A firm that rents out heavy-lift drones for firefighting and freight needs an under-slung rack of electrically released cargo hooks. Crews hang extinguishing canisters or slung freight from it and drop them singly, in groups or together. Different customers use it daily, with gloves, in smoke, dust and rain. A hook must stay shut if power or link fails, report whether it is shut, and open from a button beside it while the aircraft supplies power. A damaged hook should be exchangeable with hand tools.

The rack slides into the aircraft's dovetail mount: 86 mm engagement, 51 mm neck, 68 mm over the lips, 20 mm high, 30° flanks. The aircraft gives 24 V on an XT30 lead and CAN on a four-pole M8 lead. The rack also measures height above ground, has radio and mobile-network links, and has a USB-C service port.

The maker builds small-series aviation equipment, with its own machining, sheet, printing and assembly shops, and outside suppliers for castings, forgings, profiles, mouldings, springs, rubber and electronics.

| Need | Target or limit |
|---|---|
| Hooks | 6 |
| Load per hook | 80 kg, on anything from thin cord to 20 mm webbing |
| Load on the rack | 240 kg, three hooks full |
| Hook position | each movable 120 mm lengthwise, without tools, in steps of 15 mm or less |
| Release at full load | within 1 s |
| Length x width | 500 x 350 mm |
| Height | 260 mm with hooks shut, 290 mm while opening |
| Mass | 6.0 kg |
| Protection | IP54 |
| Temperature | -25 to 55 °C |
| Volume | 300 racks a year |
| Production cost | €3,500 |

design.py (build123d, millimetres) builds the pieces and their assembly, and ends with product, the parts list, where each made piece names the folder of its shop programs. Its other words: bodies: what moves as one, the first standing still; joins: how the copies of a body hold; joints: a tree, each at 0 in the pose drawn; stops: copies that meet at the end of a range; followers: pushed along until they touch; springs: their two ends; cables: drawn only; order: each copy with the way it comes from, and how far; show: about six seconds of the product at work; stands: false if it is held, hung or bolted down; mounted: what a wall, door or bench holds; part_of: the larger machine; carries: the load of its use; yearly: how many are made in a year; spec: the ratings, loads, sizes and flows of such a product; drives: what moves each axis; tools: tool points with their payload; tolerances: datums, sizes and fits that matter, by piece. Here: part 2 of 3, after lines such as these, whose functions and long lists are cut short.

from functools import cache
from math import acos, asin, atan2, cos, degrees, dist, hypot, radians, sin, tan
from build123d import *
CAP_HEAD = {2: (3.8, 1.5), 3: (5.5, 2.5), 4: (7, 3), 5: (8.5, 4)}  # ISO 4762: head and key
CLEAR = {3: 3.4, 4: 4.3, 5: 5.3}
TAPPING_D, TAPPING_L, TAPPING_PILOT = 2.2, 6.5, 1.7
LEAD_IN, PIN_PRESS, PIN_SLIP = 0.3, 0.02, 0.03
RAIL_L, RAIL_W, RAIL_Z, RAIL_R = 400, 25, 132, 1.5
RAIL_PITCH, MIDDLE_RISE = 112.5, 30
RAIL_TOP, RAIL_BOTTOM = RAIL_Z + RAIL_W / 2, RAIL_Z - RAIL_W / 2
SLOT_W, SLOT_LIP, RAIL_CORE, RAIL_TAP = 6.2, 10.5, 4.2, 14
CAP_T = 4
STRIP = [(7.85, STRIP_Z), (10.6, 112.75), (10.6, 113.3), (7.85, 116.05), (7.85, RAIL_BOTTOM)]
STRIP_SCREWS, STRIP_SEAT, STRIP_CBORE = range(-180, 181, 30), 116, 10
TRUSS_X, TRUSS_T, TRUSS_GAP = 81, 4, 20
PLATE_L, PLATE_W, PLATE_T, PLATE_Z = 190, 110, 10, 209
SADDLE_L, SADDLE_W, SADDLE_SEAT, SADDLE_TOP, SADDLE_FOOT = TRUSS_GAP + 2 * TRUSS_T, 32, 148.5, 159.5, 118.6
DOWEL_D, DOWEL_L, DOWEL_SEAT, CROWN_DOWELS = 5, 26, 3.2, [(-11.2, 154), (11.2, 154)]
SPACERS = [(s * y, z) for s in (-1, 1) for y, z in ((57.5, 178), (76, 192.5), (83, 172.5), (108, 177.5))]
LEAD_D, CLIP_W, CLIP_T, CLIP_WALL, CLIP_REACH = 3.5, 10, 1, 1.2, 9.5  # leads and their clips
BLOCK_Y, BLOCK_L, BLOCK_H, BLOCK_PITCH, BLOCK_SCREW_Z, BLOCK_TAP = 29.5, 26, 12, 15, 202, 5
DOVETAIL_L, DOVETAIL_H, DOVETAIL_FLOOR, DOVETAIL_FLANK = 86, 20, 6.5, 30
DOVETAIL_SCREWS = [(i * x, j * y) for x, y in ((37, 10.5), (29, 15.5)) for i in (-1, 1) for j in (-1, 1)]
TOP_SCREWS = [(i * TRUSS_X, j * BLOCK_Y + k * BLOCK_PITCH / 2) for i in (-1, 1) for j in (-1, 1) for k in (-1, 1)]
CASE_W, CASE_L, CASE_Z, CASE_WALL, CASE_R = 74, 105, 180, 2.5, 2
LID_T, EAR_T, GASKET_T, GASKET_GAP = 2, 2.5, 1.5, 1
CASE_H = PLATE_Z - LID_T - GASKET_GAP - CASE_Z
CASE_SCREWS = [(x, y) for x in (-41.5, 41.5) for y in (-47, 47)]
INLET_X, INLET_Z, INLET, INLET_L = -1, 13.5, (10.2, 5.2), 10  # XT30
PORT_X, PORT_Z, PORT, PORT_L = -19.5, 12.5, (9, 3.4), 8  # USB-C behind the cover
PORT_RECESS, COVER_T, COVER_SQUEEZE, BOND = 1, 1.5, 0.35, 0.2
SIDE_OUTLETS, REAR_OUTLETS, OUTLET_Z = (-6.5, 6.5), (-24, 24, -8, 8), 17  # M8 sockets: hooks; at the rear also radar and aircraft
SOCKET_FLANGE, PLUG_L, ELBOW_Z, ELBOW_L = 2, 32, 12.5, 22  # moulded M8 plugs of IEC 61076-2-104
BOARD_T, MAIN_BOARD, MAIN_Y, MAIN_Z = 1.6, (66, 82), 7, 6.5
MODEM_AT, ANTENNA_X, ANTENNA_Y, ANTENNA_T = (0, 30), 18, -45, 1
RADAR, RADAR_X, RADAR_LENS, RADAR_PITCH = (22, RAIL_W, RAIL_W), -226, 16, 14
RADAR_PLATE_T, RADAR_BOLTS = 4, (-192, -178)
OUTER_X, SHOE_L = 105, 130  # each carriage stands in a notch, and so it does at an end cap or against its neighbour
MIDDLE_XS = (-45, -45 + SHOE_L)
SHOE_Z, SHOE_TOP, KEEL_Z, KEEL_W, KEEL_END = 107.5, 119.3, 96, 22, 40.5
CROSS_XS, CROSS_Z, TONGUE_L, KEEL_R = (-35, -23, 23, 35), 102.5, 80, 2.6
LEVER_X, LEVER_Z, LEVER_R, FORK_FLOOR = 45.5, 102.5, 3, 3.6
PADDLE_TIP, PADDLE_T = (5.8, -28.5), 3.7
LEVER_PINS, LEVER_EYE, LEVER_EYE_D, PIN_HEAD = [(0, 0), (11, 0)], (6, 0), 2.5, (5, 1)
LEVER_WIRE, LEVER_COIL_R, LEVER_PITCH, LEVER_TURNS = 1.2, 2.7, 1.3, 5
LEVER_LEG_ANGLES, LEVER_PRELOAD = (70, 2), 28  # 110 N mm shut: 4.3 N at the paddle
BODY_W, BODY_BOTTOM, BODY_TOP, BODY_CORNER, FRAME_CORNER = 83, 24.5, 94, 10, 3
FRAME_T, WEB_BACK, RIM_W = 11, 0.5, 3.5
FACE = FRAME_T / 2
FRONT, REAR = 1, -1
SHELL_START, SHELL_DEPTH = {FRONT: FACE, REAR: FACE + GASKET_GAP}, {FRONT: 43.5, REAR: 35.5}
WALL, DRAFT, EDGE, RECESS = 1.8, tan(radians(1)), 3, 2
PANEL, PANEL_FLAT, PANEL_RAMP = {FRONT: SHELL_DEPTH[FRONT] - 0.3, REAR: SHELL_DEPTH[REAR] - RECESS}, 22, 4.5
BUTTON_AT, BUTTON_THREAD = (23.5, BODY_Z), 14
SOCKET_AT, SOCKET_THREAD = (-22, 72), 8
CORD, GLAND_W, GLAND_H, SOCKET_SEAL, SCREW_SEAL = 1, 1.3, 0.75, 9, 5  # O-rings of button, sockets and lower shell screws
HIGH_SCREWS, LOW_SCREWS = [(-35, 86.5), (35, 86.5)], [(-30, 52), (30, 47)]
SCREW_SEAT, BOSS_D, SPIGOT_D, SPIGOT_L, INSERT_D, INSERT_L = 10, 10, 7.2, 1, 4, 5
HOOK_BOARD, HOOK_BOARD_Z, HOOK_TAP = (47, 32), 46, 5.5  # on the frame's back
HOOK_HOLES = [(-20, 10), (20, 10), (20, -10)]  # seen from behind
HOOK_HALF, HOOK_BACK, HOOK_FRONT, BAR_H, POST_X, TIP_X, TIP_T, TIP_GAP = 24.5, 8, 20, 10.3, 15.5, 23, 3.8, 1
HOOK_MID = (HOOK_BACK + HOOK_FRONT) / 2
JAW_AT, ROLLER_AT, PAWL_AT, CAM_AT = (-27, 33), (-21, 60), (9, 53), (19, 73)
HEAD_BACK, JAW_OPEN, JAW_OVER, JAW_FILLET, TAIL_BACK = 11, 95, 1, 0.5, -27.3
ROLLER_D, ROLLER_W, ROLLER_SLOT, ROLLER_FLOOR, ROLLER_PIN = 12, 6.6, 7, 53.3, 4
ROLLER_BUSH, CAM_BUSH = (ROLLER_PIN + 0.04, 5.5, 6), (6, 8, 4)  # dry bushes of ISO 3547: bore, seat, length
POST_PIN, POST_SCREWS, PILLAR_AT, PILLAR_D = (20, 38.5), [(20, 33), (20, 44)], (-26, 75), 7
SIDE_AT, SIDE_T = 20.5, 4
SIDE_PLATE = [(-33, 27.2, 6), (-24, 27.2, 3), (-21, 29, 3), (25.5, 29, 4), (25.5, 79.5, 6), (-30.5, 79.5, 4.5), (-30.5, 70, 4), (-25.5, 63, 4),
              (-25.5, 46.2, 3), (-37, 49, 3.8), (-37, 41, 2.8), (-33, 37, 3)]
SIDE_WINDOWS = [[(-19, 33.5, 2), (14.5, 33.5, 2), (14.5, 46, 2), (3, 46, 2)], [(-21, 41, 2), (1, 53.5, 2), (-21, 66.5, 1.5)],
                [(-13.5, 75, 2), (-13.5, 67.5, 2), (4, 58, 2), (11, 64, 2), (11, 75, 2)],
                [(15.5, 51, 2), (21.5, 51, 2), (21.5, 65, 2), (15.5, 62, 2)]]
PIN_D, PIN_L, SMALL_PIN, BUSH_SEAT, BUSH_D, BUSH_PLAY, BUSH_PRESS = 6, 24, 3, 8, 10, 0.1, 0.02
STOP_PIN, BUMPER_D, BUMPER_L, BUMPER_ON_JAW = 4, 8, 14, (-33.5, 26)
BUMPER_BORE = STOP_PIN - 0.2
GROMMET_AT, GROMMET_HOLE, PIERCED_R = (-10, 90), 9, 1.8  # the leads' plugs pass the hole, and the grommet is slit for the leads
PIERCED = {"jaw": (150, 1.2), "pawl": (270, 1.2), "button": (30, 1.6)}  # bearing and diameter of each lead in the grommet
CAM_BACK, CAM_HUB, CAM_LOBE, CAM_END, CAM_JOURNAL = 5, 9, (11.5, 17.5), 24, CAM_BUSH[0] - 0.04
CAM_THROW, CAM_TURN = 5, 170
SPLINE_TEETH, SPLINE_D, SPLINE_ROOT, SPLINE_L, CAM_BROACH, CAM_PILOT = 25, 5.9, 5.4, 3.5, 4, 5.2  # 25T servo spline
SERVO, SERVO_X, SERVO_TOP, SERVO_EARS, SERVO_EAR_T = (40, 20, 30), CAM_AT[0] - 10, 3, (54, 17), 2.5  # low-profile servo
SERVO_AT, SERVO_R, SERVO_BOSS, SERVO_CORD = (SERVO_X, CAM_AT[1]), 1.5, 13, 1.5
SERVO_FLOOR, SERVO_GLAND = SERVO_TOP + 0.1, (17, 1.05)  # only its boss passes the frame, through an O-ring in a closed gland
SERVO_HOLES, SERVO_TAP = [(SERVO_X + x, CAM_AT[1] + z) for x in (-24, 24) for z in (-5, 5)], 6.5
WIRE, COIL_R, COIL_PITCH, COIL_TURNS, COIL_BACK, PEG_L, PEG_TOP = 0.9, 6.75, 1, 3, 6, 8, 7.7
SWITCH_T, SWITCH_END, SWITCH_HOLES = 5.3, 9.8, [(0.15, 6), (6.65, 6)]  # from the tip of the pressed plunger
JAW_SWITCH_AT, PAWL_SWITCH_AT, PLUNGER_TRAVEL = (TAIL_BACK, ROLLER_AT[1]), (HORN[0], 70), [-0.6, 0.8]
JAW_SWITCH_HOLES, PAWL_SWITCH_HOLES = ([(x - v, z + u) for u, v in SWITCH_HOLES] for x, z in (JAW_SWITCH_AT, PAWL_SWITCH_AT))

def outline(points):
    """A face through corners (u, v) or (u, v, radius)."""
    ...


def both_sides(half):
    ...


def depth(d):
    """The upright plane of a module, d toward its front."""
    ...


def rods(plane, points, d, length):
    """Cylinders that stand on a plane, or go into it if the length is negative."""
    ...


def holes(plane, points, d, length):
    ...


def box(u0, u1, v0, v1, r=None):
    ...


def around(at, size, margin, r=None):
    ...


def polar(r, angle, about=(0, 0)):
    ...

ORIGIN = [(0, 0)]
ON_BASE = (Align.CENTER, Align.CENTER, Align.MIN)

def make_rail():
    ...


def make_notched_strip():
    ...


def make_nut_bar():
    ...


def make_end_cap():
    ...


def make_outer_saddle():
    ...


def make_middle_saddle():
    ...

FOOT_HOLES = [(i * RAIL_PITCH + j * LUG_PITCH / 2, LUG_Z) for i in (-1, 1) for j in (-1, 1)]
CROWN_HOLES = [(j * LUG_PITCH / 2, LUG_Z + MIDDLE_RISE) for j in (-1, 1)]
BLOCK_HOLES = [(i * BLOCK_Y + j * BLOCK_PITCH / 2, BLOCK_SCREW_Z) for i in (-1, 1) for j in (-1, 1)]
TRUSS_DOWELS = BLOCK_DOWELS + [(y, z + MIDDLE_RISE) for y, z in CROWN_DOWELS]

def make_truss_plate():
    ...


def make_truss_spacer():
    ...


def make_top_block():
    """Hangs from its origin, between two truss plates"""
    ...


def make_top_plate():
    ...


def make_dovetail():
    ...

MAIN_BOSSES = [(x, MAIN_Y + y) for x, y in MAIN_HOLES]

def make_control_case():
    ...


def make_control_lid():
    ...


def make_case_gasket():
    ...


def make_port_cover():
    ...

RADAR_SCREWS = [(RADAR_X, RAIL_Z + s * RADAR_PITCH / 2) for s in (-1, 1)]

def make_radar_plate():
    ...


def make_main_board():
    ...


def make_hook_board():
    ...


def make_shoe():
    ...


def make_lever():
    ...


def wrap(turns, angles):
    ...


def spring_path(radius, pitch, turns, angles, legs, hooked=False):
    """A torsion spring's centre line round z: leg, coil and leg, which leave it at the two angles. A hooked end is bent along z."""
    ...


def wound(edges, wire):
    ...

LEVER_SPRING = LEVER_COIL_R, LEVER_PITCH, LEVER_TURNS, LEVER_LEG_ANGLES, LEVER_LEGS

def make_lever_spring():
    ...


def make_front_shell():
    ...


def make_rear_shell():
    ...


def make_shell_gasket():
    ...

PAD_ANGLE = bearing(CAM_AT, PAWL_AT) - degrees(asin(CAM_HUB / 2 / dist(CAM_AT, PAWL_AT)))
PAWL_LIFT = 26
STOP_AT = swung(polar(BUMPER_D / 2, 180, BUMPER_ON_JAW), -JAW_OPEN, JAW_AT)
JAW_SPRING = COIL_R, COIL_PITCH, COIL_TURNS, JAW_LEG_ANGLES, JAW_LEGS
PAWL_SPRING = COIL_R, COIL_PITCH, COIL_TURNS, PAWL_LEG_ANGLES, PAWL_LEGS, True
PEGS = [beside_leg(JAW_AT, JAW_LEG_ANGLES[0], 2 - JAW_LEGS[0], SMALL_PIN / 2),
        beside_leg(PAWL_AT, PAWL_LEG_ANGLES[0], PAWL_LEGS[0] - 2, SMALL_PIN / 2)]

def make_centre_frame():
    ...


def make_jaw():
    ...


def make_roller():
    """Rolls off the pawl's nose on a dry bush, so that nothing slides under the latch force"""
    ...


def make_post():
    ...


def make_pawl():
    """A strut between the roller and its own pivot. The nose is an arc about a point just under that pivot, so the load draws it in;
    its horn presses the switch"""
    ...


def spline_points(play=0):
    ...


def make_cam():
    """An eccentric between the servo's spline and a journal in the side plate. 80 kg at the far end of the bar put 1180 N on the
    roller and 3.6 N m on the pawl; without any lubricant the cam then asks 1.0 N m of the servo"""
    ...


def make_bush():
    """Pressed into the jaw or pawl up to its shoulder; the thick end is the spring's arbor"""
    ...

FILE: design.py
def make_side_plate():
    with BuildPart() as plate:
        with BuildSketch():
            add(outline(SIDE_PLATE))
            add([outline(window) for window in SIDE_WINDOWS], mode=Mode.SUBTRACT)
        extrude(amount=SIDE_T)
        for points, d in (([JAW_AT, PAWL_AT], PIN_D + PIN_SLIP), ([POST_PIN], SMALL_PIN + 0.1), ([STOP_AT], STOP_PIN + 0.1),
                          (POST_SCREWS + [PILLAR_AT], CLEAR[4]), (PAWL_SWITCH_HOLES, 2), ([CAM_AT], CAM_BUSH[1])):
            holes(Plane.XY, points, d, SIDE_T)
    return plate.part


def make_pillar():
    return tube(PILLAR_D, CLEAR[4], SIDE_AT - FACE)


def make_bumper():
    return tube(BUMPER_D, BUMPER_BORE, BUMPER_L)


def make_jaw_spring():
    return wound(spring_path(*JAW_SPRING), WIRE)


def make_pawl_spring():
    return wound(spring_path(*PAWL_SPRING), WIRE)


# ---- Bought parts

def tube(d, bore, length):
    with BuildPart() as piece:
        Cylinder(d / 2, length, align=ON_BASE)
        holes(Plane.XY, ORIGIN, bore, length)
    return piece.part


def turned(profile):
    with BuildPart() as piece:
        revolve(Plane.XZ * outline(profile), Axis.Z)
    return piece.part


@cache
def make_cap_screw(d, length):
    head, key = CAP_HEAD[d]
    with BuildPart() as screw:
        add(turned([(0, -length), (0.38 * d, -length), (d / 2, 0.12 * d - length), (d / 2, 0), (head / 2, 0), (head / 2, 0.9 * d),
                    (head / 2 - 0.1 * d, d), (0, d)]))
        with BuildSketch(Plane.XY.offset(d)):
            RegularPolygon(key / 2, 6, major_radius=False)
        extrude(amount=-0.55 * d, mode=Mode.SUBTRACT)
    return screw.part


def make_strip_screw():
    with BuildPart() as screw:
        add(turned([(0, -10), (1.9, -10), (2.5, -9.4), (2.5, 0), (4.75, 0), (4.75, 0.5), (3.5, 2.1, 4), (2.4, 2.75), (0, 2.75)]))
        with BuildSketch(Plane.XY.offset(2.75)):
            RegularPolygon(1.5, 6, major_radius=False)
        extrude(amount=-2, mode=Mode.SUBTRACT)
    return screw.part


def make_tapping_screw():
    r = TAPPING_D / 2
    with BuildPart() as screw:
        add(turned([(0, -TAPPING_L), (0.2, -TAPPING_L), (r, 1.8 - TAPPING_L), (r, 0), (2.1, 0), (2.1, 1), (1.4, 1.8), (0, 1.8)]))
        with BuildSketch(Plane.XY.offset(1.8)):
            Rectangle(2.2, 0.5)
            Rectangle(0.5, 2.2)
        extrude(amount=-1, mode=Mode.SUBTRACT)
    return screw.part


def make_dowel(d, length):
    return turned([(0, 0), (0.4 * d, 0), (d / 2, 0.1 * d), (d / 2, length - 0.1 * d), (0.4 * d, length), (0, length)])


def make_lever_pin():
    r, (head, high) = SMALL_PIN / 2, PIN_HEAD
    return turned([(0, -KEEL_W), (r - LEAD_IN, -KEEL_W), (r, LEAD_IN - KEEL_W), (r, 0), (head / 2, 0), (head / 2, high, 0.3), (0, high)])


def make_dry_bush(bore, seat, length):
    return tube(seat + 0.03, bore, length)


def make_insert():
    return turned([(1.5, -INSERT_L), (INSERT_D / 2, -INSERT_L), (INSERT_D / 2, 0), (1.5, 0)])


NUT_T, PANEL_NUT_T = 4, 2


def make_slot_nut():
    with BuildPart() as nut:
        extrude(Plane.YZ * outline(both_sides([(3.5, -NUT_T), (5.75, -1.5), (5.75, 0), (2.95, 0), (2.95, 1)])), 6, both=True)
        holes(Plane.XY.offset(1), ORIGIN, 5, -NUT_T - 1)
    return nut.part


def make_socket_nut():
    with BuildPart() as nut:
        with BuildSketch():
            RegularPolygon(5, 6, major_radius=False, rotation=30)
            Circle(SOCKET_THREAD / 2, mode=Mode.SUBTRACT)
        extrude(amount=PANEL_NUT_T)
    return nut.part


def make_button_nut():
    with BuildPart() as nut:
        with BuildSketch():
            Circle(8.8)
            Circle(BUTTON_THREAD / 2, mode=Mode.SUBTRACT)
            with PolarLocations(8.8, 4):
                Rectangle(1.6, 2, mode=Mode.SUBTRACT)
        extrude(amount=PANEL_NUT_T)
    return nut.part


def make_servo_case():
    with BuildPart() as case:
        extrude(depth(SERVO_TOP) * around(SERVO_AT, SERVO, 0, SERVO_R), -SERVO[2])
        extrude(depth(-FACE) * around(SERVO_AT, SERVO_EARS, 0, 3.5), -SERVO_EAR_T)
        holes(depth(-FACE), SERVO_HOLES, 3.6, -SERVO_EAR_T)
        add(rods(depth(SERVO_TOP), [CAM_AT], SERVO_BOSS, CAM_BACK - SERVO_TOP - 0.4))
        holes(depth(CAM_BACK), [CAM_AT], 8.06, -8.5)
    return case.part


def make_servo_output():
    with BuildPart() as shaft:
        add(rods(Plane.XY, ORIGIN, 8, -8.4))
        extrude(outline(spline_points()), SPLINE_L)
        holes(Plane.XY.offset(SPLINE_L), ORIGIN, 3, -6)
    return shaft.part


def make_state_switch():
    with BuildPart() as switch:
        extrude(box(-3, SWITCH_END, 1, 7.7, 0.4), SWITCH_T)
        extrude(Plane.XY.offset(1.07) * box(-0.83, 0.83, 0, 3 - PLUNGER_TRAVEL[0]), 3.16, mode=Mode.SUBTRACT)
        holes(Plane.XY, SWITCH_HOLES, 2.2, SWITCH_T)
    return switch.part


def make_switch_plunger():
    with BuildPart() as plunger:
        extrude(Plane.XY.offset(1.1) * outline(both_sides([(0.8, 0, 0.6), (0.8, 3)])), 3.1)
    return plunger.part


def gland(r):
    return [(r, GLAND_H), (r + GLAND_W, GLAND_H), (r + GLAND_W, 0)]


def make_o_ring(bore, cord=CORD):
    with BuildPart() as ring:
        Torus((bore + cord) / 2, cord / 2)
    return ring.part


BUTTON_POT = (12, 14)  # the resin cap over its terminals: diameter, and depth behind the panel


def make_button():
    r, (pot, back) = BUTTON_THREAD / 2, BUTTON_POT
    return turned([(0, -back), (pot / 2, -back), (pot / 2, -11), (r, -11), *gland(r), (8.7, 0), (8.7, 2), (7.8, 2.8), (6.8, 2.8), (6.8, 2.3),
                   (6, 2.3), (6, 2.8), (0, 2.8)])


def make_socket():
    r, groove = SOCKET_THREAD / 2, (SOCKET_SEAL + CORD - GLAND_W) / 2
    with BuildPart() as socket:
        add(turned([(0, -7), (r, -7), (r, 0), (groove, 0), *gland(groove), (6.2, 0), (6.2, SOCKET_FLANGE), (r, SOCKET_FLANGE), (r, 8), (0, 8)]))
        add(rods(Plane.XY.offset(-7), [polar(1.6, 45 + 90 * k) for k in range(4)], 1, -2))
    return socket.part


def make_straight_plug():
    r = SOCKET_THREAD / 2
    return turned([(r, 0), (5, 0), (5, 8), (4.6, 8), (4.6, 23), (2.8, PLUG_L), (0, PLUG_L), (0, 6.6), (r, 6.6)])


def make_socket_cap():
    r = SOCKET_THREAD / 2
    return turned([(r, 0), (5, 0), (5, 8, 1), (0, 8), (0, 6.6), (r, 6.6)])


def make_angled_plug():
    r = SOCKET_THREAD / 2
    with BuildPart() as plug:
        add(turned([(r + 0.02, 0), (5, 0), (5, 8), (4.5, 8), (4.5, 17, 1.5), (0, 17), (0, 6.6), (r + 0.02, 6.6)]))
        add(rods(Plane.YZ, [(0, ELBOW_Z)], 6.5, ELBOW_L))
    return plug.part


def make_grommet():
    r, web = GROMMET_HOLE / 2, FACE - WEB_BACK
    with BuildPart() as grommet:
        add(turned([(0, -1), (r + 1, -1), (r + 1, 0), (r, 0), (r, web), (r + 0.5, web), (r, web + 1), (0, web + 1)]))
        for angle, d in PIERCED.values():
            holes(Plane.XY.offset(-1), [polar(PIERCED_R, angle)], d, web + 2)
    return grommet.part


def make_lead_clip(leads):
    r = leads * LEAD_D / 2
    with BuildPart() as clip:
        extrude(outline([(-5, -CLIP_W / 2, 4), (CLIP_REACH, -CLIP_W / 2), (CLIP_REACH, CLIP_W / 2), (-5, CLIP_W / 2, 4)]), CLIP_T)
        add(rods(depth(-CLIP_W / 2), [(CLIP_REACH, r + CLIP_WALL)], 2 * (r + CLIP_WALL), CLIP_W))
        holes(depth(-CLIP_W / 2), [(CLIP_REACH, r + CLIP_WALL)], 2 * r, CLIP_W)
        holes(Plane.XY, ORIGIN, CLEAR[5], CLIP_T)
    return clip.part


def shroud(size, wall, length):
    with BuildPart() as socket:
        extrude(around((0, 0), size, 0, 0.6), -length)
        extrude(around((0, 0), size, -wall, 1), -6, mode=Mode.SUBTRACT)
    return socket.part


def make_power_inlet():
    with BuildPart() as inlet:
        add(shroud(INLET, 0.7, INLET_L))
        add(rods(Plane.XY.offset(-1), [(-2.5, 0), (2.5, 0)], 2, -INLET_L - 1))
    return inlet.part


def make_data_socket():
    with BuildPart() as socket:
        add(shroud(PORT, 0.4, PORT_L))
        flange = around((0, 0), PORT, 2, 1) - around((0, 0), PORT, 0, 0.6)
        extrude(Plane.XY.offset(PORT_RECESS - CASE_WALL) * flange, -1.5)
    return socket.part


def make_radar():
    with BuildPart() as radar:
        extrude(around((0, 0), RADAR[:2], 0, 2), RADAR[2] / 2, both=True)
        add(turned([(0, -RADAR[2] / 2 - 3), (RADAR_LENS / 2 - 2, -RADAR[2] / 2 - 3, 6), (RADAR_LENS / 2, -RADAR[2] / 2), (0, -RADAR[2] / 2)]))
        holes(depth(-RADAR[1] / 2), [(0, z - RAIL_Z) for _, z in RADAR_SCREWS], 3, 6)
    return radar.part


MODEM_T = 5


def make_modem():
    with BuildPart() as modem:
        extrude(box(-16, 16, -11, 11, 1), -MODEM_T)
    return modem.part


def make_antenna():
    with BuildPart() as antenna:
        extrude(box(-14, 14, -4, 4, 1), ANTENNA_T)
    return antenna.part


def make_load_placard():
    with BuildPart() as placard:
        extrude(box(-60, 60, -10, 10, 2), 1)
    return placard.part


# ---- Where things stand

RAILS = [Pos(0, -RAIL_PITCH, 0), Pos(0, 0, MIDDLE_RISE), Pos(0, RAIL_PITCH, 0)]
# name, rail, place along it, and 1 if the buttons face the viewer
CARRIAGES = [("near left", 0, -OUTER_X, 1), ("near right", 0, OUTER_X, 1), ("far left", 2, -OUTER_X, -1), ("far right", 2, OUTER_X, -1),
             ("middle left", 1, MIDDLE_XS[0], -1), ("middle right", 1, MIDDLE_XS[1], -1)]
HOOKS = [RAILS[rail] * Pos(x, 0, 0) * Rot(0, 0, 90 - 90 * facing) for _, rail, x, facing in CARRIAGES]
LEVERS = [hook * Rot(0, 0, turn) * Pos(LEVER_X, 0, LEVER_Z) for hook in HOOKS for turn in (0, 180)]
LEVER_PIN_PLACES = [(s * (LEVER_X + x), LEVER_Z + z) for s in (1, -1) for x, z in LEVER_PINS]
CASE = Pos(0, 0, CASE_Z)
FLIP = Rot(180, 0, 0)


def facing_front(at, d):
    return depth(d).location * Pos(*at)


def facing_back(at, d):
    return facing_front(at, d) * FLIP


def facing_x(x, at, way):
    return Pos(x, *at) * Rot(0, 90 * way, 0)


def truss_screws(points):
    return [facing_x(s * TRUSS_X + way * SADDLE_L / 2, p, way) for s in (-1, 1) for way in (-1, 1) for p in points]


# each bolt into a slot of a rail: its axis out from the rail's centre, and where its head bears
STRIP_BOLTS = [[(r * Pos(x, 0, RAIL_Z) * FLIP, RAIL_Z - STRIP_SEAT) for x in STRIP_SCREWS] for r in RAILS]
SADDLE_BOLTS = [[(r * Pos(s * TRUSS_X, 0, RAIL_Z) * Rot(turn, 0, 0), seat + CLIP_T * (turn == clipped))
                 for turn, seat in ((0, SADDLE_SEAT - RAIL_Z), (90, SADDLE_W / 2), (-90, SADDLE_W / 2)) for s in (-1, 1)]
                for r, clipped in zip(RAILS, (-90, None, 90))]
CHEEK_Y = RAIL_PITCH - SADDLE_W / 2
NEAR_CLIPS = [facing_back((s * TRUSS_X, RAIL_Z), CHEEK_Y) * Rot(0, 0, 90 - 90 * s) for s in (-1, 1)]
FAR_CLIPS = [facing_front((s * TRUSS_X, RAIL_Z), -CHEEK_Y) * Rot(0, 0, 90 + 90 * s) for s in (-1, 1)]
RADAR_PLATE_BACK = -RAIL_PITCH - RAIL_W / 2 - RADAR_PLATE_T
RADAR_BOLT_AXES = [RAILS[2] * Pos(x, 0, RAIL_Z) * Rot(-90, 0, 0) for x in RADAR_BOLTS]
OUTLETS = [CASE * facing_x(s * CASE_W / 2, (y, OUTLET_Z), s) * Rot(0, 0, 90) for s in (-1, 1) for y in SIDE_OUTLETS]
OUTLETS += [CASE * facing_back((x, OUTLET_Z), -CASE_L / 2) * Rot(0, 0, 90) for x in REAR_OUTLETS]
INLETS = [hook * facing_back(SOCKET_AT, -PANEL[REAR]) for hook in HOOKS]
ELBOWS = [inlet * Pos(0, 0, SOCKET_FLANGE) * Rot(0, 0, turn) for inlet, turn in zip(INLETS, (90, 90, 90, 0, 0, 180))]
SWITCHES = [facing_front(at, d) * Rot(0, 0, 90) for at, d in ((JAW_SWITCH_AT, FACE), (PAWL_SWITCH_AT, SIDE_AT - SWITCH_T))]
LEVER_COIL = facing_front((0, 0), -wrap(LEVER_TURNS, LEVER_LEG_ANGLES) * LEVER_PITCH / 2)
JAW_COIL, PAWL_COIL = facing_front(JAW_AT, COIL_BACK), facing_front(PAWL_AT, COIL_BACK)
CAM_AXIS = facing_front(CAM_AT, CAM_BACK) * Rot(0, 0, PAD_ANGLE)
BOARD_SEAT = facing_front((0, HOOK_BOARD_Z), -FACE) * Rot(0, 180, 0)

if __name__ == "__main__":
    rail, strip, cap, slot_nut = make_rail(), make_notched_strip(), make_end_cap(), make_slot_nut()
    outer_saddle, middle_saddle = make_outer_saddle(), make_middle_saddle()
    truss, spacer, block = make_truss_plate(), make_truss_spacer(), make_top_block()
    shoe, lever, lever_spring, lever_pin, nut_bar = make_shoe(), make_lever(), make_lever_spring(), make_lever_pin(), make_nut_bar()
    frame, front_shell, rear_shell, gasket = make_centre_frame(), make_front_shell(), make_rear_shell(), make_shell_gasket()
    jaw, post, pawl, cam, bush = make_jaw(), make_post(), make_pawl(), make_cam(), make_bush()
    side_plate, pillar, bumper, roller = make_side_plate(), make_pillar(), make_bumper(), make_roller()
    roller_bush, cam_bush = make_dry_bush(*ROLLER_BUSH), make_dry_bush(*CAM_BUSH)
    jaw_spring, pawl_spring, hook_board = make_jaw_spring(), make_pawl_spring(), make_hook_board()
    servo, output, button, grommet = make_servo_case(), make_servo_output(), make_button(), make_grommet()
    switch, plunger = make_state_switch(), make_switch_plunger()
    socket, straight_plug, angled_plug, antenna = make_socket(), make_straight_plug(), make_angled_plug(), make_antenna()
    socket_nut, button_nut, placard = make_socket_nut(), make_button_nut(), make_load_placard()
    socket_seal, button_seal = make_o_ring(SOCKET_SEAL), make_o_ring(BUTTON_THREAD)
    servo_seal, screw_seal, clip, twin_clip = make_o_ring(SERVO_BOSS, SERVO_CORD), make_o_ring(SCREW_SEAL), make_lead_clip(1), make_lead_clip(2)
    pivot_pin, post_pin, peg = make_dowel(PIN_D, PIN_L), make_dowel(SMALL_PIN, PIN_L), make_dowel(SMALL_PIN, PEG_L)
    dowel, roller_pin, stop_pin = make_dowel(DOWEL_D, DOWEL_L), make_dowel(ROLLER_PIN, HOOK_FRONT - HOOK_BACK), make_dowel(STOP_PIN, PIN_L)
    screw, strip_screw, tapping, insert = make_cap_screw, make_strip_screw(), make_tapping_screw(), make_insert()
    assembly = Compound(children=[
        Pos(0, 0, PLATE_Z + PLATE_T) * make_dovetail(),  # Dovetail-1
        *[Pos(*p, PLATE_Z + PLATE_T + DOVETAIL_FLOOR) * screw(5, 12) for p in DOVETAIL_SCREWS],  # Dovetail screw
        Pos(0, 0, PLATE_Z) * make_top_plate(),  # Top plate-1
        *[Pos(*p, PLATE_Z + PLATE_T) * screw(5, 20) for p in TOP_SCREWS],  # Top screw
        *[Pos(i * TRUSS_X, j * BLOCK_Y, PLATE_Z) * block for i in (-1, 1) for j in (-1, 1)],  # Top block
        *[Pos(s * TRUSS_X, 0, 0) * Rot(0, 0, a) * Plane.YZ.offset(-SADDLE_L / 2).location * truss for s in (-1, 1) for a in (0, 180)],  # Truss plate
        *[facing_x(s * TRUSS_X - DOWEL_L / 2, p, 1) * dowel for s in (-1, 1) for p in TRUSS_DOWELS],  # Truss dowel
        *[facing_x(s * TRUSS_X, p, 1) * spacer for s in (-1, 1) for p in SPACERS],  # Truss spacer
        *[place * screw(3, 10) for place in truss_screws(SPACERS)],  # Spacer screw
        *[place * screw(3, 8) for place in truss_screws(BLOCK_HOLES)],  # Block screw
        *[place * screw(3, 10) for place in truss_screws(CROWN_HOLES)],  # Crown screw
        *[place * screw(5, 10) for place in truss_screws(FOOT_HOLES)],  # Truss screw
        *[RAILS[k] * Pos(s * TRUSS_X, 0, 0) * outer_saddle for k in (0, 2) for s in (-1, 1)],  # Outer saddle
        *[RAILS[1] * Pos(s * TRUSS_X, 0, 0) * middle_saddle for s in (-1, 1)],  # Middle saddle
        *[r * Pos(0, 0, RAIL_Z) * rail for r in RAILS],  # Rail
        *[r * strip for r in RAILS],  # Notched strip
        *[r * Pos(0, 0, RAIL_Z - SLOT_LIP) * FLIP * nut_bar for r in RAILS],  # Nut bar
        *[axis * Pos(0, 0, SLOT_LIP) * slot_nut for axis in [axis for bolts in SADDLE_BOLTS for axis, _ in bolts] + RADAR_BOLT_AXES],  # Slot nut
        *[axis * Pos(0, 0, seat) * strip_screw for bolts in STRIP_BOLTS for axis, seat in bolts],  # Strip screw
        *[axis * Pos(0, 0, seat) * screw(5, 10) for bolts in SADDLE_BOLTS for axis, seat in bolts],  # Saddle screw
        *[place * twin_clip for place in NEAR_CLIPS],  # Twin lead clip
        *[place * clip for place in FAR_CLIPS],  # Lead clip
        *[r * Rot(0, 0, a) * Pos(RAIL_L / 2, 0, RAIL_Z) * Plane.YZ.location * cap for r in RAILS for a in (180, 0)],  # End cap
        *[r * facing_x(s * (RAIL_L / 2 + CAP_T), (0, RAIL_Z), s) * screw(5, 16) for r in RAILS for s in (-1, 1)],  # End screw
        *[Rot(0, 0, a) * facing_front((0, RAIL_Z), RAIL_PITCH + RAIL_W / 2) * placard for a in (0, 180)],  # Load placard
        CASE * make_control_case(),  # Control case-1
        Pos(0, 0, PLATE_Z - LID_T) * make_control_lid(),  # Control lid-1
        CASE * Pos(0, 0, CASE_H) * make_case_gasket(),  # Case gasket-1
        *[CASE * Pos(*p, CASE_H - EAR_T) * FLIP * screw(3, 10) for p in CASE_SCREWS],  # Case screw
        CASE * Pos(0, MAIN_Y, MAIN_Z) * make_main_board(),  # Main board-1
        *[CASE * Pos(*p, MAIN_Z + BOARD_T) * tapping for p in MAIN_BOSSES],  # Controller screw
        facing_front((0, 0), RADAR_PLATE_BACK) * make_radar_plate(),  # Radar plate-1
        *[axis * Pos(0, 0, RAIL_W / 2 + RADAR_PLATE_T) * screw(5, 10) for axis in RADAR_BOLT_AXES],  # Radar plate screw
        RAILS[2] * Pos(RADAR_X, 0, RAIL_Z) * make_radar(),  # Radar-1
        *[facing_back(p, RADAR_PLATE_BACK) * screw(3, 8) for p in RADAR_SCREWS],  # Radar screw
        Pos(*MODEM_AT, PLATE_Z - LID_T) * make_modem(),  # Modem-1
        *[CASE * Pos(s * ANTENNA_X, ANTENNA_Y, CASE_WALL) * antenna for s in (-1, 1)],  # Antenna
        CASE * facing_front((INLET_X, INLET_Z), CASE_L / 2 - PORT_RECESS) * make_power_inlet(),  # Power inlet-1
        CASE * facing_front((PORT_X, PORT_Z), CASE_L / 2 - PORT_RECESS) * make_data_socket(),  # Data socket-1
        CASE * facing_front((0, 0), CASE_L / 2 - PORT_RECESS) * make_port_cover(),  # Port cover-1
        *[place * socket for place in INLETS + OUTLETS],  # Socket
        *[place * Pos(0, 0, GLAND_H / 2) * socket_seal for place in INLETS + OUTLETS],  # Socket seal
        *[p * FLIP * Pos(0, 0, wall) * socket_nut for ps, wall in ((INLETS, WALL), (OUTLETS, CASE_WALL)) for p in ps],  # Socket nut

        *[place * Pos(0, 0, SOCKET_FLANGE) * straight_plug for place in OUTLETS[:-1]],  # Straight plug
        OUTLETS[-1] * Pos(0, 0, SOCKET_FLANGE) * make_socket_cap(),  # Socket cap-1
        *[place * angled_plug for place in ELBOWS],  # Angled plug
        *[h * shoe for h in HOOKS],  # Shoe
        *[place * lever for place in LEVERS],  # Lever
        *[h * facing_front(p, KEEL_W / 2) * lever_pin for h in HOOKS for p in LEVER_PIN_PLACES],  # Lever pin
        *[place * LEVER_COIL * lever_spring for place in LEVERS],  # Lever spring
        *[h * facing_front((x, CROSS_Z), KEEL_W / 2) * screw(5, KEEL_W) for h in HOOKS for x in CROSS_XS],  # Shoe screw
        *[h * frame for h in HOOKS],  # Centre frame
        *[h * facing_front(p, WEB_BACK) * pivot_pin for h in HOOKS for p in (JAW_AT, PAWL_AT)],  # Pivot pin
        *[h * facing_front(POST_PIN, WEB_BACK) * post_pin for h in HOOKS],  # Post pin
        *[h * facing_front(STOP_AT, WEB_BACK) * stop_pin for h in HOOKS],  # Stop pin
        *[h * facing_front(STOP_AT, FACE) * bumper for h in HOOKS],  # Bumper
        *[h * facing_front(p, PEG_TOP - PEG_L) * peg for h in HOOKS for p in PEGS],  # Spring peg
        *[h * jaw for h in HOOKS],  # Jaw
        *[h * facing_front(ROLLER_AT, HOOK_MID - ROLLER_W / 2) * roller for h in HOOKS],  # Roller
        *[h * facing_front(ROLLER_AT, HOOK_MID - ROLLER_BUSH[2] / 2) * roller_bush for h in HOOKS],  # Roller bush
        *[h * facing_front(ROLLER_AT, HOOK_BACK) * roller_pin for h in HOOKS],  # Roller pin
        *[h * pawl for h in HOOKS],  # Pawl
        *[h * post for h in HOOKS],  # Post
        *[h * facing_front(p, FACE + BUSH_PLAY) * bush for h in HOOKS for p in (JAW_AT, PAWL_AT)],  # Bush
        *[h * JAW_COIL * jaw_spring for h in HOOKS],  # Jaw spring
        *[h * PAWL_COIL * pawl_spring for h in HOOKS],  # Pawl spring
        *[h * facing_front(PILLAR_AT, FACE) * pillar for h in HOOKS],  # Pillar
        *[h * facing_front((0, 0), SIDE_AT) * side_plate for h in HOOKS],  # Side plate
        *[h * facing_front(p, SIDE_AT + SIDE_T) * screw(4, 25) for h in HOOKS for p in POST_SCREWS + [PILLAR_AT]],  # Plate screw
        *[h * servo for h in HOOKS],  # Servo case
        *[h * facing_front(CAM_AT, (SERVO_TOP + SERVO_FLOOR + SERVO_GLAND[1]) / 2) * servo_seal for h in HOOKS],  # Servo seal
        *[h * CAM_AXIS * output for h in HOOKS],  # Servo output
        *[h * facing_back(p, -FACE - SERVO_EAR_T) * screw(3, 8) for h in HOOKS for p in SERVO_HOLES],  # Servo screw
        *[h * CAM_AXIS * cam for h in HOOKS],  # Cam
        *[h * facing_front(CAM_AT, CAM_END) * screw(3, 20) for h in HOOKS],  # Cam screw
        *[h * facing_front(CAM_AT, SIDE_AT) * cam_bush for h in HOOKS],  # Cam bush
        *[h * place * switch for h in HOOKS for place in SWITCHES],  # State switch
        *[h * place * plunger for h in HOOKS for place in SWITCHES],  # Switch plunger
        *[h * facing_front(p, FACE + SWITCH_T) * screw(2, 10) for h in HOOKS for p in JAW_SWITCH_HOLES],  # Lower switch screw
        *[h * facing_back(p, SIDE_AT - SWITCH_T) * screw(2, 10) for h in HOOKS for p in PAWL_SWITCH_HOLES],  # Upper switch screw
        *[h * facing_front(GROMMET_AT, WEB_BACK) * grommet for h in HOOKS],  # Grommet
        *[h * front_shell for h in HOOKS],  # Front shell
        *[h * facing_back(p, FACE - SPIGOT_L * (p in LOW_SCREWS)) * insert for h in HOOKS for p in HIGH_SCREWS + LOW_SCREWS],  # Insert
        *[h * facing_front(BUTTON_AT, PANEL[FRONT]) * button for h in HOOKS],  # Button
        *[h * facing_front(BUTTON_AT, PANEL[FRONT] + GLAND_H / 2) * button_seal for h in HOOKS],  # Button seal
        *[h * facing_back(BUTTON_AT, PANEL[FRONT] - WALL) * button_nut for h in HOOKS],  # Button nut
        *[h * rear_shell for h in HOOKS],  # Rear shell
        *[h * facing_front((0, 0), -SHELL_START[REAR]) * gasket for h in HOOKS],  # Shell gasket
        *[h * facing_front(p, WEB_BACK + SPIGOT_L + GLAND_H / 2) * screw_seal for h in HOOKS for p in LOW_SCREWS],  # Screw seal
        *[h * facing_back(p, -SCREW_SEAT) * screw(3, 20) for h in HOOKS for p in HIGH_SCREWS + LOW_SCREWS],  # Shell screw
        *[h * BOARD_SEAT * hook_board for h in HOOKS],  # Hook board
        *[h * BOARD_SEAT * Pos(*p, BOARD_T) * screw(2, 6) for h in HOOKS for p in HOOK_HOLES],  # Board screw
    ])


# ---- The product

def made(name, material, finish, **more):
    return {name: {"folder": name.lower().replace(" ", "_"), "material": material, "finish": finish, **more}}


def thread(male, d, pitch, start, end):
    return {"male": male, "d": d, "pitch": pitch, "from": [0, 0, start], "to": [0, 0, end]}


def share(name, k, count=1):
    """The k-th set of count copies."""
    return [f"{name}-{k * count + i + 1}" for i in range(count)]


def one(name, k):
    return f"{name}-{k + 1}"


def point(place, *p):
    return [round(v, 3) for v in (place * Pos(*p)).position]


def way(place, *v):
    return [round(a - b, 3) for a, b in zip(point(place, *v), point(place, 0, 0, 0))]


def put(copies, direction, travel):
    return {"put": copies if isinstance(copies, list) else [copies], "from": list(direction), "travel": travel}


def group(name, first, *steps):
    return {"group": name, "steps": [{"put": [first]}, *steps]}


def lever_travel(gap):
    """The angle at which a paddle meets the module, whose side lies gap inside the pivot."""
    return round(degrees(atan2(PADDLE_TIP[0], -PADDLE_TIP[1]) + asin(gap / hypot(*PADDLE_TIP))), 1)


def torsion(copy, fixed, moving, place, spring):
    path = spring_path(*spring)
    return {"copy": copy, "from": [fixed, point(place, *(path[0] @ 0))], "to": [moving, point(place, *(path[-1] @ 1))]}


def cable(d, *stations):
    return {"d": d, "finish": "black rubber", "through": [list(station) for station in stations]}


def lead(d, body, place, *stations):
    return cable(d, *[(body, point(place, *p), way(place, *v)) for p, v in zip(stations[::2], stations[1::2])])


UP, DOWN, RIGHT, LEFT, BACK, FORE = (0, 0, 1), (0, 0, -1), (1, 0, 0), (-1, 0, 0), (0, 1, 0), (0, -1, 0)
AL, AL_HARD, BLACK, SHELL = "aluminium 6061-T6", "aluminium 7075-T6", "#201e1c anodised", "#2b2b2b plastic"
HOOK_STEEL, STEEL, FOAM = "stainless steel 420", "stainless steel", "foam"  # closed-cell EPDM
# Machine screws are class 12.9 (button heads 10.9), with a locking and sealing patch on the thread that isn't drawn
SCREW = {"material": "alloy steel 42CrMo4", "finish": "#26262a zinc flake"}
PIECES = {}
for name in ("Top block", "Truss spacer", "Outer saddle", "Middle saddle", "Notched strip", "Nut bar", "End cap", "Shoe", "Lever", "Pillar",
             "Radar plate"):
    PIECES |= made(name, AL, BLACK)
for name in ("Dovetail", "Top plate", "Truss plate", "Side plate", "Centre frame"):
    PIECES |= made(name, AL_HARD, BLACK)
for name in ("Jaw", "Pawl", "Roller"):
    PIECES |= made(name, HOOK_STEEL, STEEL)
for name in ("Jaw spring", "Pawl spring", "Lever spring"):
    PIECES |= made(name, "stainless spring steel 301", STEEL, flexible=True)
for names, material, finish in ((["Rail"], "aluminium 6063-T6", BLACK), (["Bush", "Cam"], "phosphor bronze", "bronze"),
                                (["Post"], "stainless steel 304", STEEL),
                                (["Front shell", "Rear shell"], "PC-ABS", SHELL), (["Control case", "Control lid"], "PA12", SHELL),
                                (["Shell gasket", "Case gasket"], FOAM, "black rubber"), (["Bumper"], "TPU", "black rubber"),
                                (["Port cover"], "rubber EPDM", "black rubber"), (["Main board", "Hook board"], "FR4", "green")):
    for name in names:
        PIECES |= made(name, material, finish)
for size, names in {"M5x10": ("Truss", "Saddle", "Radar plate"), "M5x12": ("Dovetail",), "M5x16": ("End",), "M5x20": ("Top",), "M5x22": ("Shoe",),
                    "M4x25": ("Plate",), "M3x8": ("Block", "Servo", "Radar"), "M3x10": ("Spacer", "Crown", "Case"), "M3x20": ("Shell", "Cam"),
                    "M2x10": ("Lower switch", "Upper switch"), "M2x6": ("Board",)}.items():
    PIECES |= {f"{name} screw": {"bought": f"ISO4762 {size}", **SCREW} for name in names}
BUTTON_NAME = "push button IP67 with red ring lamp, M14, potted, with a moulded lead and plug, 30 V 0.1 A"
SOCKET_NAME = "M8 panel socket, 4 poles, IP67, 30 V 4 A"
SERVO_NAME = "waterproof servo 40 x 20 x 30, steel gears 300:1, 180 degrees, 7.4 V 2.3 A, 3.4 N m"
SWITCH_NAME = "sealed micro switch IP67, 12.8 x 6.7 x 5.3, with a moulded lead and plug, 30 V 0.1 A"
PIECES |= {
    "Strip screw": {"bought": "ISO7380 M5x10", **SCREW},
    "Controller screw": {"bought": "TAPPING 2.2x6.5"}, "Insert": {"bought": "INSERT M3x5"},
    **{name: {"bought": f"ISO2338 {size}", "material": HOOK_STEEL, "finish": STEEL}  # hardened, to ISO 8734, of these sizes
       for name, size in (("Pivot pin", "6x24"), ("Post pin", "3x24"), ("Stop pin", "4x24"), ("Spring peg", "3x8"), ("Roller pin", "4x12"),
                          ("Truss dowel", "5x26"))},
    "Lever pin": {"bought": "knurled drive pin 3 x 22, flat head", "material": "stainless steel 304", "finish": "blackened steel",
                  "grams": 1.4},  # its knurl, 3.5 long under the head, bites into the lever's first cheek and isn't drawn
    **{name: {"bought": f"PTFE-lined dry bush {bore:.0f} x {seat:g} x {length}", "material": "phosphor bronze", "finish": "bronze", "grams": grams}
       for name, (bore, seat, length), grams in (("Roller bush", ROLLER_BUSH, 0.6), ("Cam bush", CAM_BUSH, 0.7))},
    "Slot nut": {"bought": "T-slot nut M5, slot 6, 11.5 x 12", "material": "stainless steel 304", "finish": "blackened steel", "grams": 3.6,
                 "threads": [thread(False, 5, 0.8, 1, -NUT_T)]},
    "Servo case": {"bought": SERVO_NAME, "finish": "black plastic", "grams": 56},
    "Servo output": {"bought": SERVO_NAME, "material": "steel C45", "finish": STEEL, "grams": 4,
                     "threads": [thread(False, 3, 0.5, SPLINE_L, SPLINE_L - 6)]},
    "State switch": {"bought": SWITCH_NAME, "finish": "black plastic", "grams": 0.7},
    "Switch plunger": {"bought": SWITCH_NAME, "finish": "white plastic", "grams": 0.02},
    "Button": {"bought": BUTTON_NAME, "finish": STEEL, "grams": 9, "threads": [thread(True, BUTTON_THREAD, 1, 0, -11)]},
    "Button nut": {"bought": "ring nut M14 x 1", "finish": STEEL, "grams": 1, "threads": [thread(False, BUTTON_THREAD, 1, 0, PANEL_NUT_T)]},
    "Socket": {"bought": SOCKET_NAME, "finish": "blackened steel", "grams": 3,
               "threads": [thread(True, SOCKET_THREAD, 1, 0, -7), thread(True, SOCKET_THREAD, 1, 2, 8)]},
    "Socket nut": {"bought": "panel nut M8 x 1", "finish": STEEL, "grams": 0.6, "threads": [thread(False, SOCKET_THREAD, 1, 0, PANEL_NUT_T)]},
    **{f"{kind} plug": {"bought": f"M8 {kind.lower()} cable plug, 4 poles, IP67, 30 V 4 A", "finish": "black plastic", "grams": 5,
                        "threads": [thread(False, SOCKET_THREAD, 1, 0, 6.6)]} for kind in ("Straight", "Angled")},
    "Socket cap": {"bought": "M8 screw cap, IP67", "finish": "black plastic", "grams": 0.5, "threads": [thread(False, SOCKET_THREAD, 1, 0, 6.6)]},
    **{f"{name} seal": {"bought": f"ORING {bore}x{cord}", "material": "rubber EPDM"}
       for name, bore, cord in (("Socket", SOCKET_SEAL, CORD), ("Button", BUTTON_THREAD, CORD), ("Screw", SCREW_SEAL, CORD),
                                ("Servo", SERVO_BOSS, SERVO_CORD))},
    **{name: {"bought": f"rubber-lined P-clip for {d:g} mm, M5 hole", "material": "stainless steel 304", "finish": "black rubber", "grams": 2}
       for name, d in (("Lead clip", LEAD_D), ("Twin lead clip", 2 * LEAD_D))},
    "Grommet": {"bought": "slit grommet for three leads and a 9 mm hole", "material": "rubber EPDM", "finish": "black rubber", "grams": 0.5},
    "Power inlet": {"bought": "XT30 connector, 15 A", "finish": "#f0d010 plastic", "grams": 2},
    "Data socket": {"bought": "USB-C panel socket IP67, with its two 5k1 resistors", "finish": STEEL, "grams": 2},
    "Radar": {"bought": "60 GHz radar height sensor with a 20 degree lens, IP67, 24 V 0.5 W", "finish": "black plastic", "grams": 18,
              "threads": [{"male": False, "d": 3, "pitch": 0.5, "from": [0, RADAR[1] / 2, z - RAIL_Z], "to": [0, RADAR[1] / 2 - 6, z - RAIL_Z]}
                          for _, z in RADAR_SCREWS]},
    "Modem": {"bought": "4G modem module, self-adhesive, 5 V 2 W", "finish": STEEL, "grams": 9},
    "Antenna": {"bought": "self-adhesive antenna 28 x 8", "finish": "black plastic", "grams": 1},
    "Load placard": {"bought": "self-adhesive engraved plastic placard 120 x 20 x 1, MAX 80 kg PER HOOK, 240 kg ON ALL SIX",
                     "finish": "#f0d010 plastic", "grams": 3},
}

MODULE_PARTS = {"Centre frame": 1, "Shoe screw": 4, "Pivot pin": 2, "Post pin": 1, "Stop pin": 1, "Bumper": 1, "Post": 1, "Jaw spring": 1,
                "Pawl spring": 1, "Pillar": 1, "Side plate": 1, "Plate screw": 3, "Servo case": 1, "Servo screw": 4, "State switch": 2,
                "Lower switch screw": 2, "Upper switch screw": 2, "Grommet": 1, "Front shell": 1, "Insert": 4, "Button": 1, "Button nut": 1,
                "Rear shell": 1, "Shell gasket": 1, "Shell screw": 4, "Hook board": 1, "Board screw": 3, "Socket": 1, "Socket nut": 1,
                "Angled plug": 1, "Socket seal": 1, "Button seal": 1, "Servo seal": 1, "Screw seal": 2, "Spring peg": 2, "Cam bush": 1}
# Plugs on the boards, in each board's own coordinates
HOOK_PLUGS = {"lead": (20.3, 0), "servo": (-9.5, 11.5), "button": (1, 12.5), "pawl": (7.8, 12.5), "jaw": (13.4, 12.5)}
MAIN_PLUGS = {"power": (-6, -33), "data": (-22, -37.5), "radar": (-25.5, 21), "link": (18.5, -27), "modem": (19.4, 32.6), "radio": (-4, 36)}
MAIN_OUTPUTS = [(s * 19, y - MAIN_Y) for s in (-1, 1) for y in (-11, 1, 13)]

bodies, joints, stops, springs, followers, drives, tools, cables = {"rack": ["Dovetail-1"]}, [], [], [], [], [], [], []
joins = [[name, "Control case-1", "glue"] for name in ("Power inlet-1", "Data socket-1", "Antenna-1", "Antenna-2")]
joins.append(["Modem-1", "Control lid-1", "glue"])
joins += [["Load placard-1", "Rail-1", "glue"], ["Load placard-2", "Rail-3", "glue"]]
module_steps, carriage_steps = [], []

for k, hook in enumerate(HOOKS):
    carriage, front, back, n = CARRIAGES[k][0] + " carriage", way(hook, *FORE), way(hook, *BACK), k + 1
    c = {name: share(name, k, count) for name, count in (MODULE_PARTS | {"Bush": 2, "Roller bush": 1, "Roller pin": 1}).items()}
    frame_k, jaw_k, roller_k, pawl_k, cam_k, output_k = (one(name, k) for name in ("Centre frame", "Jaw", "Roller", "Pawl", "Cam", "Servo output"))

    def at(p, d):
        return point(hook, p[0], -d, p[1])

    bodies[carriage] = [copy for name in MODULE_PARTS for copy in c[name]]
    bodies |= {f"cam {n}": [cam_k, output_k, one("Cam screw", k)], f"pawl {n}": [pawl_k, c["Bush"][1]],
               f"jaw {n}": [jaw_k, c["Bush"][0], *c["Roller pin"]], f"roller {n}": [roller_k, *c["Roller bush"]]}
    # The cam must turn before the jaw opens; shut by hand, the jaw lifts the pawl itself wherever the cam stands
    for name, pivot, more in (("cam", CAM_AT, {"range": [0, CAM_TURN]}), ("pawl", PAWL_AT, {"range": [0, PAWL_LIFT]}),
                              ("jaw", JAW_AT, {"range": [-JAW_OVER, JAW_OPEN], "after": {f"cam {n}": CAM_TURN}, "holds_by": [pawl_k, roller_k]}),
                              ("roller", ROLLER_AT, {"on": f"jaw {n}"})):
        joints.append({"name": f"{name} {n}", "type": "hinge", "on": carriage, "moves": f"{name} {n}", "at": at(pivot, HOOK_MID),
                       "axis": back, **more})
    followers.append({"joint": f"pawl {n}", "between": [pawl_k, cam_k], "toward": -1})
    plungers = share("Switch plunger", k, 2)
    for name, plunger_k, presser, place in zip((f"jaw switch {n}", f"pawl switch {n}"), plungers, (jaw_k, pawl_k), SWITCHES):
        bodies[name] = [plunger_k]
        joints.append({"name": name, "type": "slide", "on": carriage, "moves": name, "at": point(hook * place, 0, 0, SWITCH_T / 2),
                       "axis": way(hook, *RIGHT), "range": PLUNGER_TRAVEL})
        followers.append({"joint": name, "between": [plunger_k, presser], "toward": 1})
    drives.append({"joint": f"cam {n}", "by": [one("Servo case", k), output_k], "rated": 1.7, "peak": 3.4, "speed": 400})
    tools.append({"on": jaw_k, "at": at((0, BAR_H), HOOK_MID), "payload_kg": 80})
    stops += [{"joint": f"jaw {n}", "at": JAW_OPEN, "between": [jaw_k, *c["Bumper"]]},
              {"joint": f"jaw {n}", "at": -JAW_OVER, "between": [jaw_k, *c["Post"]]}]
    for name, place, spring in (("Jaw", JAW_COIL, JAW_SPRING), ("Pawl", PAWL_COIL, PAWL_SPRING)):
        springs.append(torsion(one(f"{name} spring", k), carriage, f"{name.lower()} {n}", hook * place, spring))
    joins += [[pin, frame_k, "press"] for pin in c["Pivot pin"] + c["Post pin"] + c["Stop pin"] + c["Spring peg"]]
    joins += [[copy, *c["Front shell"], "press"] for copy in c["Insert"]]  # knurled, and set in hot
    joins += [[c["Bush"][0], jaw_k, "press"], [c["Bush"][1], pawl_k, "press"], [*c["Bumper"], *c["Stop pin"], "press"],
              [*c["Roller bush"], roller_k, "press"], [*c["Roller pin"], jaw_k, "press"], [*c["Cam bush"], *c["Side plate"], "press"]]
    module_steps += [
        group(f"roller set {n}", roller_k, put(c["Roller bush"], front, 10)),
        group(f"jaw set {n}", jaw_k, put(c["Bush"][0], back, 20), put(f"@roller set {n}", UP, 15), put(c["Roller pin"], front, 15),
              put(c["Jaw spring"], back, 10)),
        group(f"pawl set {n}", pawl_k, put(c["Bush"][1], back, 20), put(c["Pawl spring"], back, 15)),
        group(f"plate set {n}", *c["Side plate"], put(c["Cam bush"], back, 10), put([c["State switch"][1], plungers[1]], back, 15),
              put(c["Upper switch screw"], back, 15)),
        group(f"front set {n}", *c["Front shell"], put(c["Insert"], back, 12), put(c["Button seal"], front, 5),
              put(c["Button"], front, 20), put(c["Button nut"], back, 45)),
        group(f"rear set {n}", *c["Rear shell"], put(c["Socket seal"], back, 5), put(c["Socket"], back, 20), put(c["Socket nut"], front, 40)),
        group(f"module {n}", frame_k, put(c["Pivot pin"] + c["Stop pin"] + c["Post pin"] + c["Spring peg"], front, 10),
              put(c["Servo seal"] + c["Screw seal"], back, 15), put(c["Servo case"] + [output_k], back, 30), put(c["Servo screw"], back, 40),
              put(c["Hook board"], back, 30), put(c["Board screw"], back, 30), put(c["Bumper"] + c["Post"], front, 25),
              {**put(f"@jaw set {n}", front, 30), "turn": {"at": at(JAW_AT, HOOK_MID), "axis": back, "angle": 40}},
              put([c["State switch"][0], plungers[0]], front, 25), put(c["Lower switch screw"], front, 30),
              put(f"@pawl set {n}", front, 30), put(cam_k, front, 25), put(one("Cam screw", k), front, 25),
              put(c["Pillar"], front, 25), put(f"@plate set {n}", front, 20), put(c["Plate screw"], front, 30),
              put(f"@front set {n}", front, 40), put(c["Grommet"], back, 30), put(c["Shell gasket"], back, 35), put(f"@rear set {n}", back, 40),
              put(c["Shell screw"], back, 55))]

    def on_board(name):
        x, y, z = point(BOARD_SEAT, *HOOK_PLUGS[name], BOARD_T)
        return (x, y + 7, z), FORE, (x, y, z), FORE

    def through_grommet(name):
        x, z = polar(PIERCED_R, PIERCED[name][0], GROMMET_AT)
        return (x, -FACE - 1, z), BACK, (x, 1, z), BACK

    def from_switch(place):
        return point(place, SWITCH_END, 4.5, SWITCH_T / 2), UP

    # The board is on the frame and is plugged up in the open; the leads of socket and button have loops that let each shell stand 50 off.
    cables += [
        lead(2.2, carriage, hook, (SOCKET_AT[0], 24.5, SOCKET_AT[1]), FORE, (-27, 17, 68), (-0.8, -0.2, -1), (-27, 20, 58), (1, 0.6, -1),
             (-5, 29, 55), RIGHT, (17, 28, 44), DOWN, (0, 27, 33), LEFT, (-15, 24, 38), (-1, -0.4, 1), *on_board("lead")),
        lead(1.2, carriage, hook, (SERVO_X + SERVO[0] / 2, 23, CAM_AT[1]), RIGHT, (34, 23, 67), DOWN, (27, 22, 59), LEFT, (16, 20.5, 57.5), LEFT,
             *on_board("servo")),
        lead(1.2, carriage, hook, *from_switch(SWITCHES[0]), (-31, -9, 78), (0.4, -0.2, 1), (-24, -11, 86), (1, 0, 0.7), (-16.5, -11.5, 90), RIGHT,
             *through_grommet("jaw"), (-16, 13, 83), (-0.2, 0.5, -1), (-15, 19, 65), DOWN, *on_board("jaw")),
        lead(1.2, carriage, hook, *from_switch(SWITCHES[1]), (-14.5, -14.5, 86), (1, 1, 0.6),
             *through_grommet("pawl"), (-13.5, 12, 84), (-0.2, 0.7, -1), (-12.8, 19, 67), DOWN, *on_board("pawl")),
        lead(1.6, carriage, hook, (BUTTON_AT[0] - BUTTON_POT[0] / 2, BUTTON_POT[1] - 1.5 - PANEL[FRONT], BUTTON_AT[1]), LEFT, (-4, -34, 42), LEFT,
             (-22, -35, 60), UP, (-10, -27, 85), (0.3, 1, 1), *through_grommet("button"), (-11, 14, 88), (-0.6, 1, -0.5), (-14.5, 22, 74), DOWN,
             (-8, 21.5, 60), (1, 0, -0.4), *on_board("button"))]

for k, (name, rail_k, x, _) in enumerate(CARRIAGES):
    carriage, shoe_k, pair, front = name + " carriage", one("Shoe", k), (2 * k, 2 * k + 1), way(HOOKS[k], *FORE)
    squeeze = lever_travel(LEVER_X - BODY_W / 2)
    bodies[carriage] += [shoe_k, *share("Lever spring", k, 2)]
    for i in pair:
        joint, place = f"lever {i + 1}", LEVERS[i]
        bodies[joint] = [one("Lever", i), *share("Lever pin", i, 2)]
        joins += [[pin, one("Lever", i), "press"] for pin in share("Lever pin", i, 2)]
        joints.append({"name": joint, "type": "hinge", "on": carriage, "moves": joint, "at": point(place, 0, 0, 0),
                       "axis": way(place, *BACK), "range": [0, squeeze]})
        stops += [{"joint": joint, "at": 0, "between": [one("Lever", i), shoe_k]},
                  {"joint": joint, "at": squeeze, "between": [one("Lever", i), one("Centre frame", k)]}]
        springs.append(torsion(one("Lever spring", i), carriage, joint, place * LEVER_COIL, LEVER_SPRING))
    end, outward = (RAIL_L - SHOE_L) / 2, (-1, 1)[k % 2]
    limits = sorted([(outward * end - x, one("End cap", 2 * rail_k + k % 2)), (CARRIAGES[k ^ 1][2] + outward * SHOE_L - x, one("Shoe", k ^ 1))])
    joints.insert(k, {"name": name + " slide", "type": "slide", "on": "rack", "moves": carriage, "at": point(HOOKS[k], 0, 0, STRIP[1][1]),
                      "axis": RIGHT, "range": [travel for travel, _ in limits], "after": {f"lever {i + 1}": squeeze for i in pair},
                      "holds_by": [one("Lever", pair[0]), one("Notched strip", rail_k)]})  # both levers hold, each one way
    stops += [{"joint": name + " slide", "at": travel, "between": [shoe_k, other]} for travel, other in limits]
    # The levers are pinned at the bench, and held squeezed while the carriage is slid on.
    carriage_steps += [
        group(carriage, shoe_k, *[put(one(part, i), way(LEVERS[i], *direction), 30) for i in pair
                                  for part, direction in (("Lever spring", (1, 0, -0.2)), ("Lever", (0.2, 0, -1)))],
              put(share("Lever pin", k, 4), front, 25), put(f"@module {k + 1}", DOWN, 35), put(share("Shoe screw", k, 4), front, 60)),
        put("@" + carriage, (outward, 0, 0), RAIL_L - end - abs(x) + 10)]

bodies["port cover"] = ["Port cover-1"]
joints.append({"name": "port cover", "type": "slide", "on": "rack", "moves": "port cover", "at": point(CASE, PORT_X, -CASE_L / 2, PORT_Z),
               "axis": FORE, "range": [0, 10], "loose": True})  # it sticks by its squeeze and is picked out by hand

# Supply rails
#   24 V, 5.5 A peak: aircraft > XT30 inlet (15 A) > main board: 7 A fuse, surge and polarity diode > six outputs, each fused at 1.1 A,
#     and the radar's, fused at 0.2 A.
#   5 V 0.8 A and 3.3 V 0.3 A, from the main board's regulators: modem, controller with radio, CAN driver of the aircraft link
#     (the capped M8 socket), USB bridge of the service port.
#   3.3 V 10 mA, from each hook board's regulator: its processor, which makes the servo's pulse and has a pin each for button, jaw
#     switch and pawl switch.
#   7.4 V, 3 A, from each hook board's converter: its servo (2.3 A at stall, 0.8 A in the lead) and lamp. It runs only while the main
#     board arms that hook or its own button is pressed: at restart or without link no hook opens by itself, and the button still frees it.
# Each hook has one four-core lead (24 V, ground, arm, data) on M8 plugs of 4 A; both signal cores bear 24 V at either end.
# From its clip each hook's lead hangs in a loop that is long enough for the carriage's whole travel, wherever its neighbour stands
LOOPS = [[((-92, -69, 96), (0, 0.1, -1)), ((-99, -66, 50), DOWN), ((-113, -65, 30), LEFT)],
         [((95, -69, 95), (0.4, 0.1, -1)), ((130, -66, 48), DOWN), ((113, -65, 31), LEFT), ((100, -65, 31), LEFT)],
         [((-72, 69, 96), (-0.2, -0.2, -1)), ((-110, 66, 50), DOWN), ((-96.5, 65, 33), RIGHT)],
         [((54, 75, 103), (-1, -0.8, -0.8)), ((41, 66, 85), DOWN), ((55, 64.5, 72), RIGHT)],
         [((-104, -81, 112), (-1, 0.4, -0.1)), ((-133, -62, 107), BACK), ((-118, -48, 103), RIGHT)],
         [((104, -79, 110), (1, 0.3, -0.2)), ((147, -76, 110), RIGHT), ((161, -62, 107), BACK), ((147, -48, 103), LEFT)]]


def from_outlet(k):
    return point(OUTLETS[k], 0, 0, SOCKET_FLANGE + PLUG_L), way(OUTLETS[k], *UP)


for k, elbow in enumerate(ELBOWS):
    s, row = (-1, 1)[k % 2], k // 2
    clips, beside = ((NEAR_CLIPS, -LEAD_D / 2), (FAR_CLIPS, 0), (NEAR_CLIPS, LEAD_D / 2))[row]
    u, v, w = point(clips[k % 2], CLIP_REACH + beside, 0, CLIP_WALL + LEAD_D / 2 + abs(beside))
    if clips is FAR_CLIPS:
        route = [from_outlet(4 + k % 2), ((s * 39, 100, 192), (s, 0, -0.6)), ((s * 56, 95, 168), (s * 0.5, -0.1, -1))]
    else:  # through the truss's window, and down between its plates
        x = 84 + 1.5 * row
        route = [from_outlet(2 * (k % 2) + row // 2), ((s * x, 3 * row - 20, 192.5), FORE), ((s * x, -52, 188), (0, -1, -0.2)),
                 ((s * x, -78, 181), (0, -1, -0.3)), ((s * x, v, 163), DOWN)]
    route += [((u, v, w + CLIP_W / 2 + 1), DOWN), ((u, v, w - CLIP_W / 2 - 1), DOWN), *LOOPS[k]]
    cables.append(cable(LEAD_D, *[("rack", *station) for station in route],
                        (CARRIAGES[k][0] + " carriage", point(elbow, ELBOW_L, 0, ELBOW_Z), way(elbow, *LEFT))))
IN_SLOT = RAIL_TOP - 3.5  # the radar's lead lies in the rail's top slot, and leaves it by the end cap's notch
cables.append(lead(LEAD_D, "rack", Pos(), *from_outlet(6), (-23, 105, 190), (-1, 0, -0.8), (-46, 92, 166), (-1, -0.4, -0.9),
                   (-TRUSS_X, 87, 156), LEFT, (-112, 105, 152), (-1, 0.8, -0.3), (-140, RAIL_PITCH, IN_SLOT), LEFT,
                   (RADAR_X + RADAR[0] / 2, RAIL_PITCH, IN_SLOT), LEFT))


def on_main(x, y, up=0):
    return x, MAIN_Y + y, MAIN_Z + BOARD_T + up


def into_main(plug, high=7):
    return on_main(*plug, high), DOWN, on_main(*plug), DOWN


FRONT_WALL, SIDE_PINS, REAR_PINS = PORT_RECESS - CASE_L / 2, CASE_W / 2 - 9, CASE_L / 2 - 9
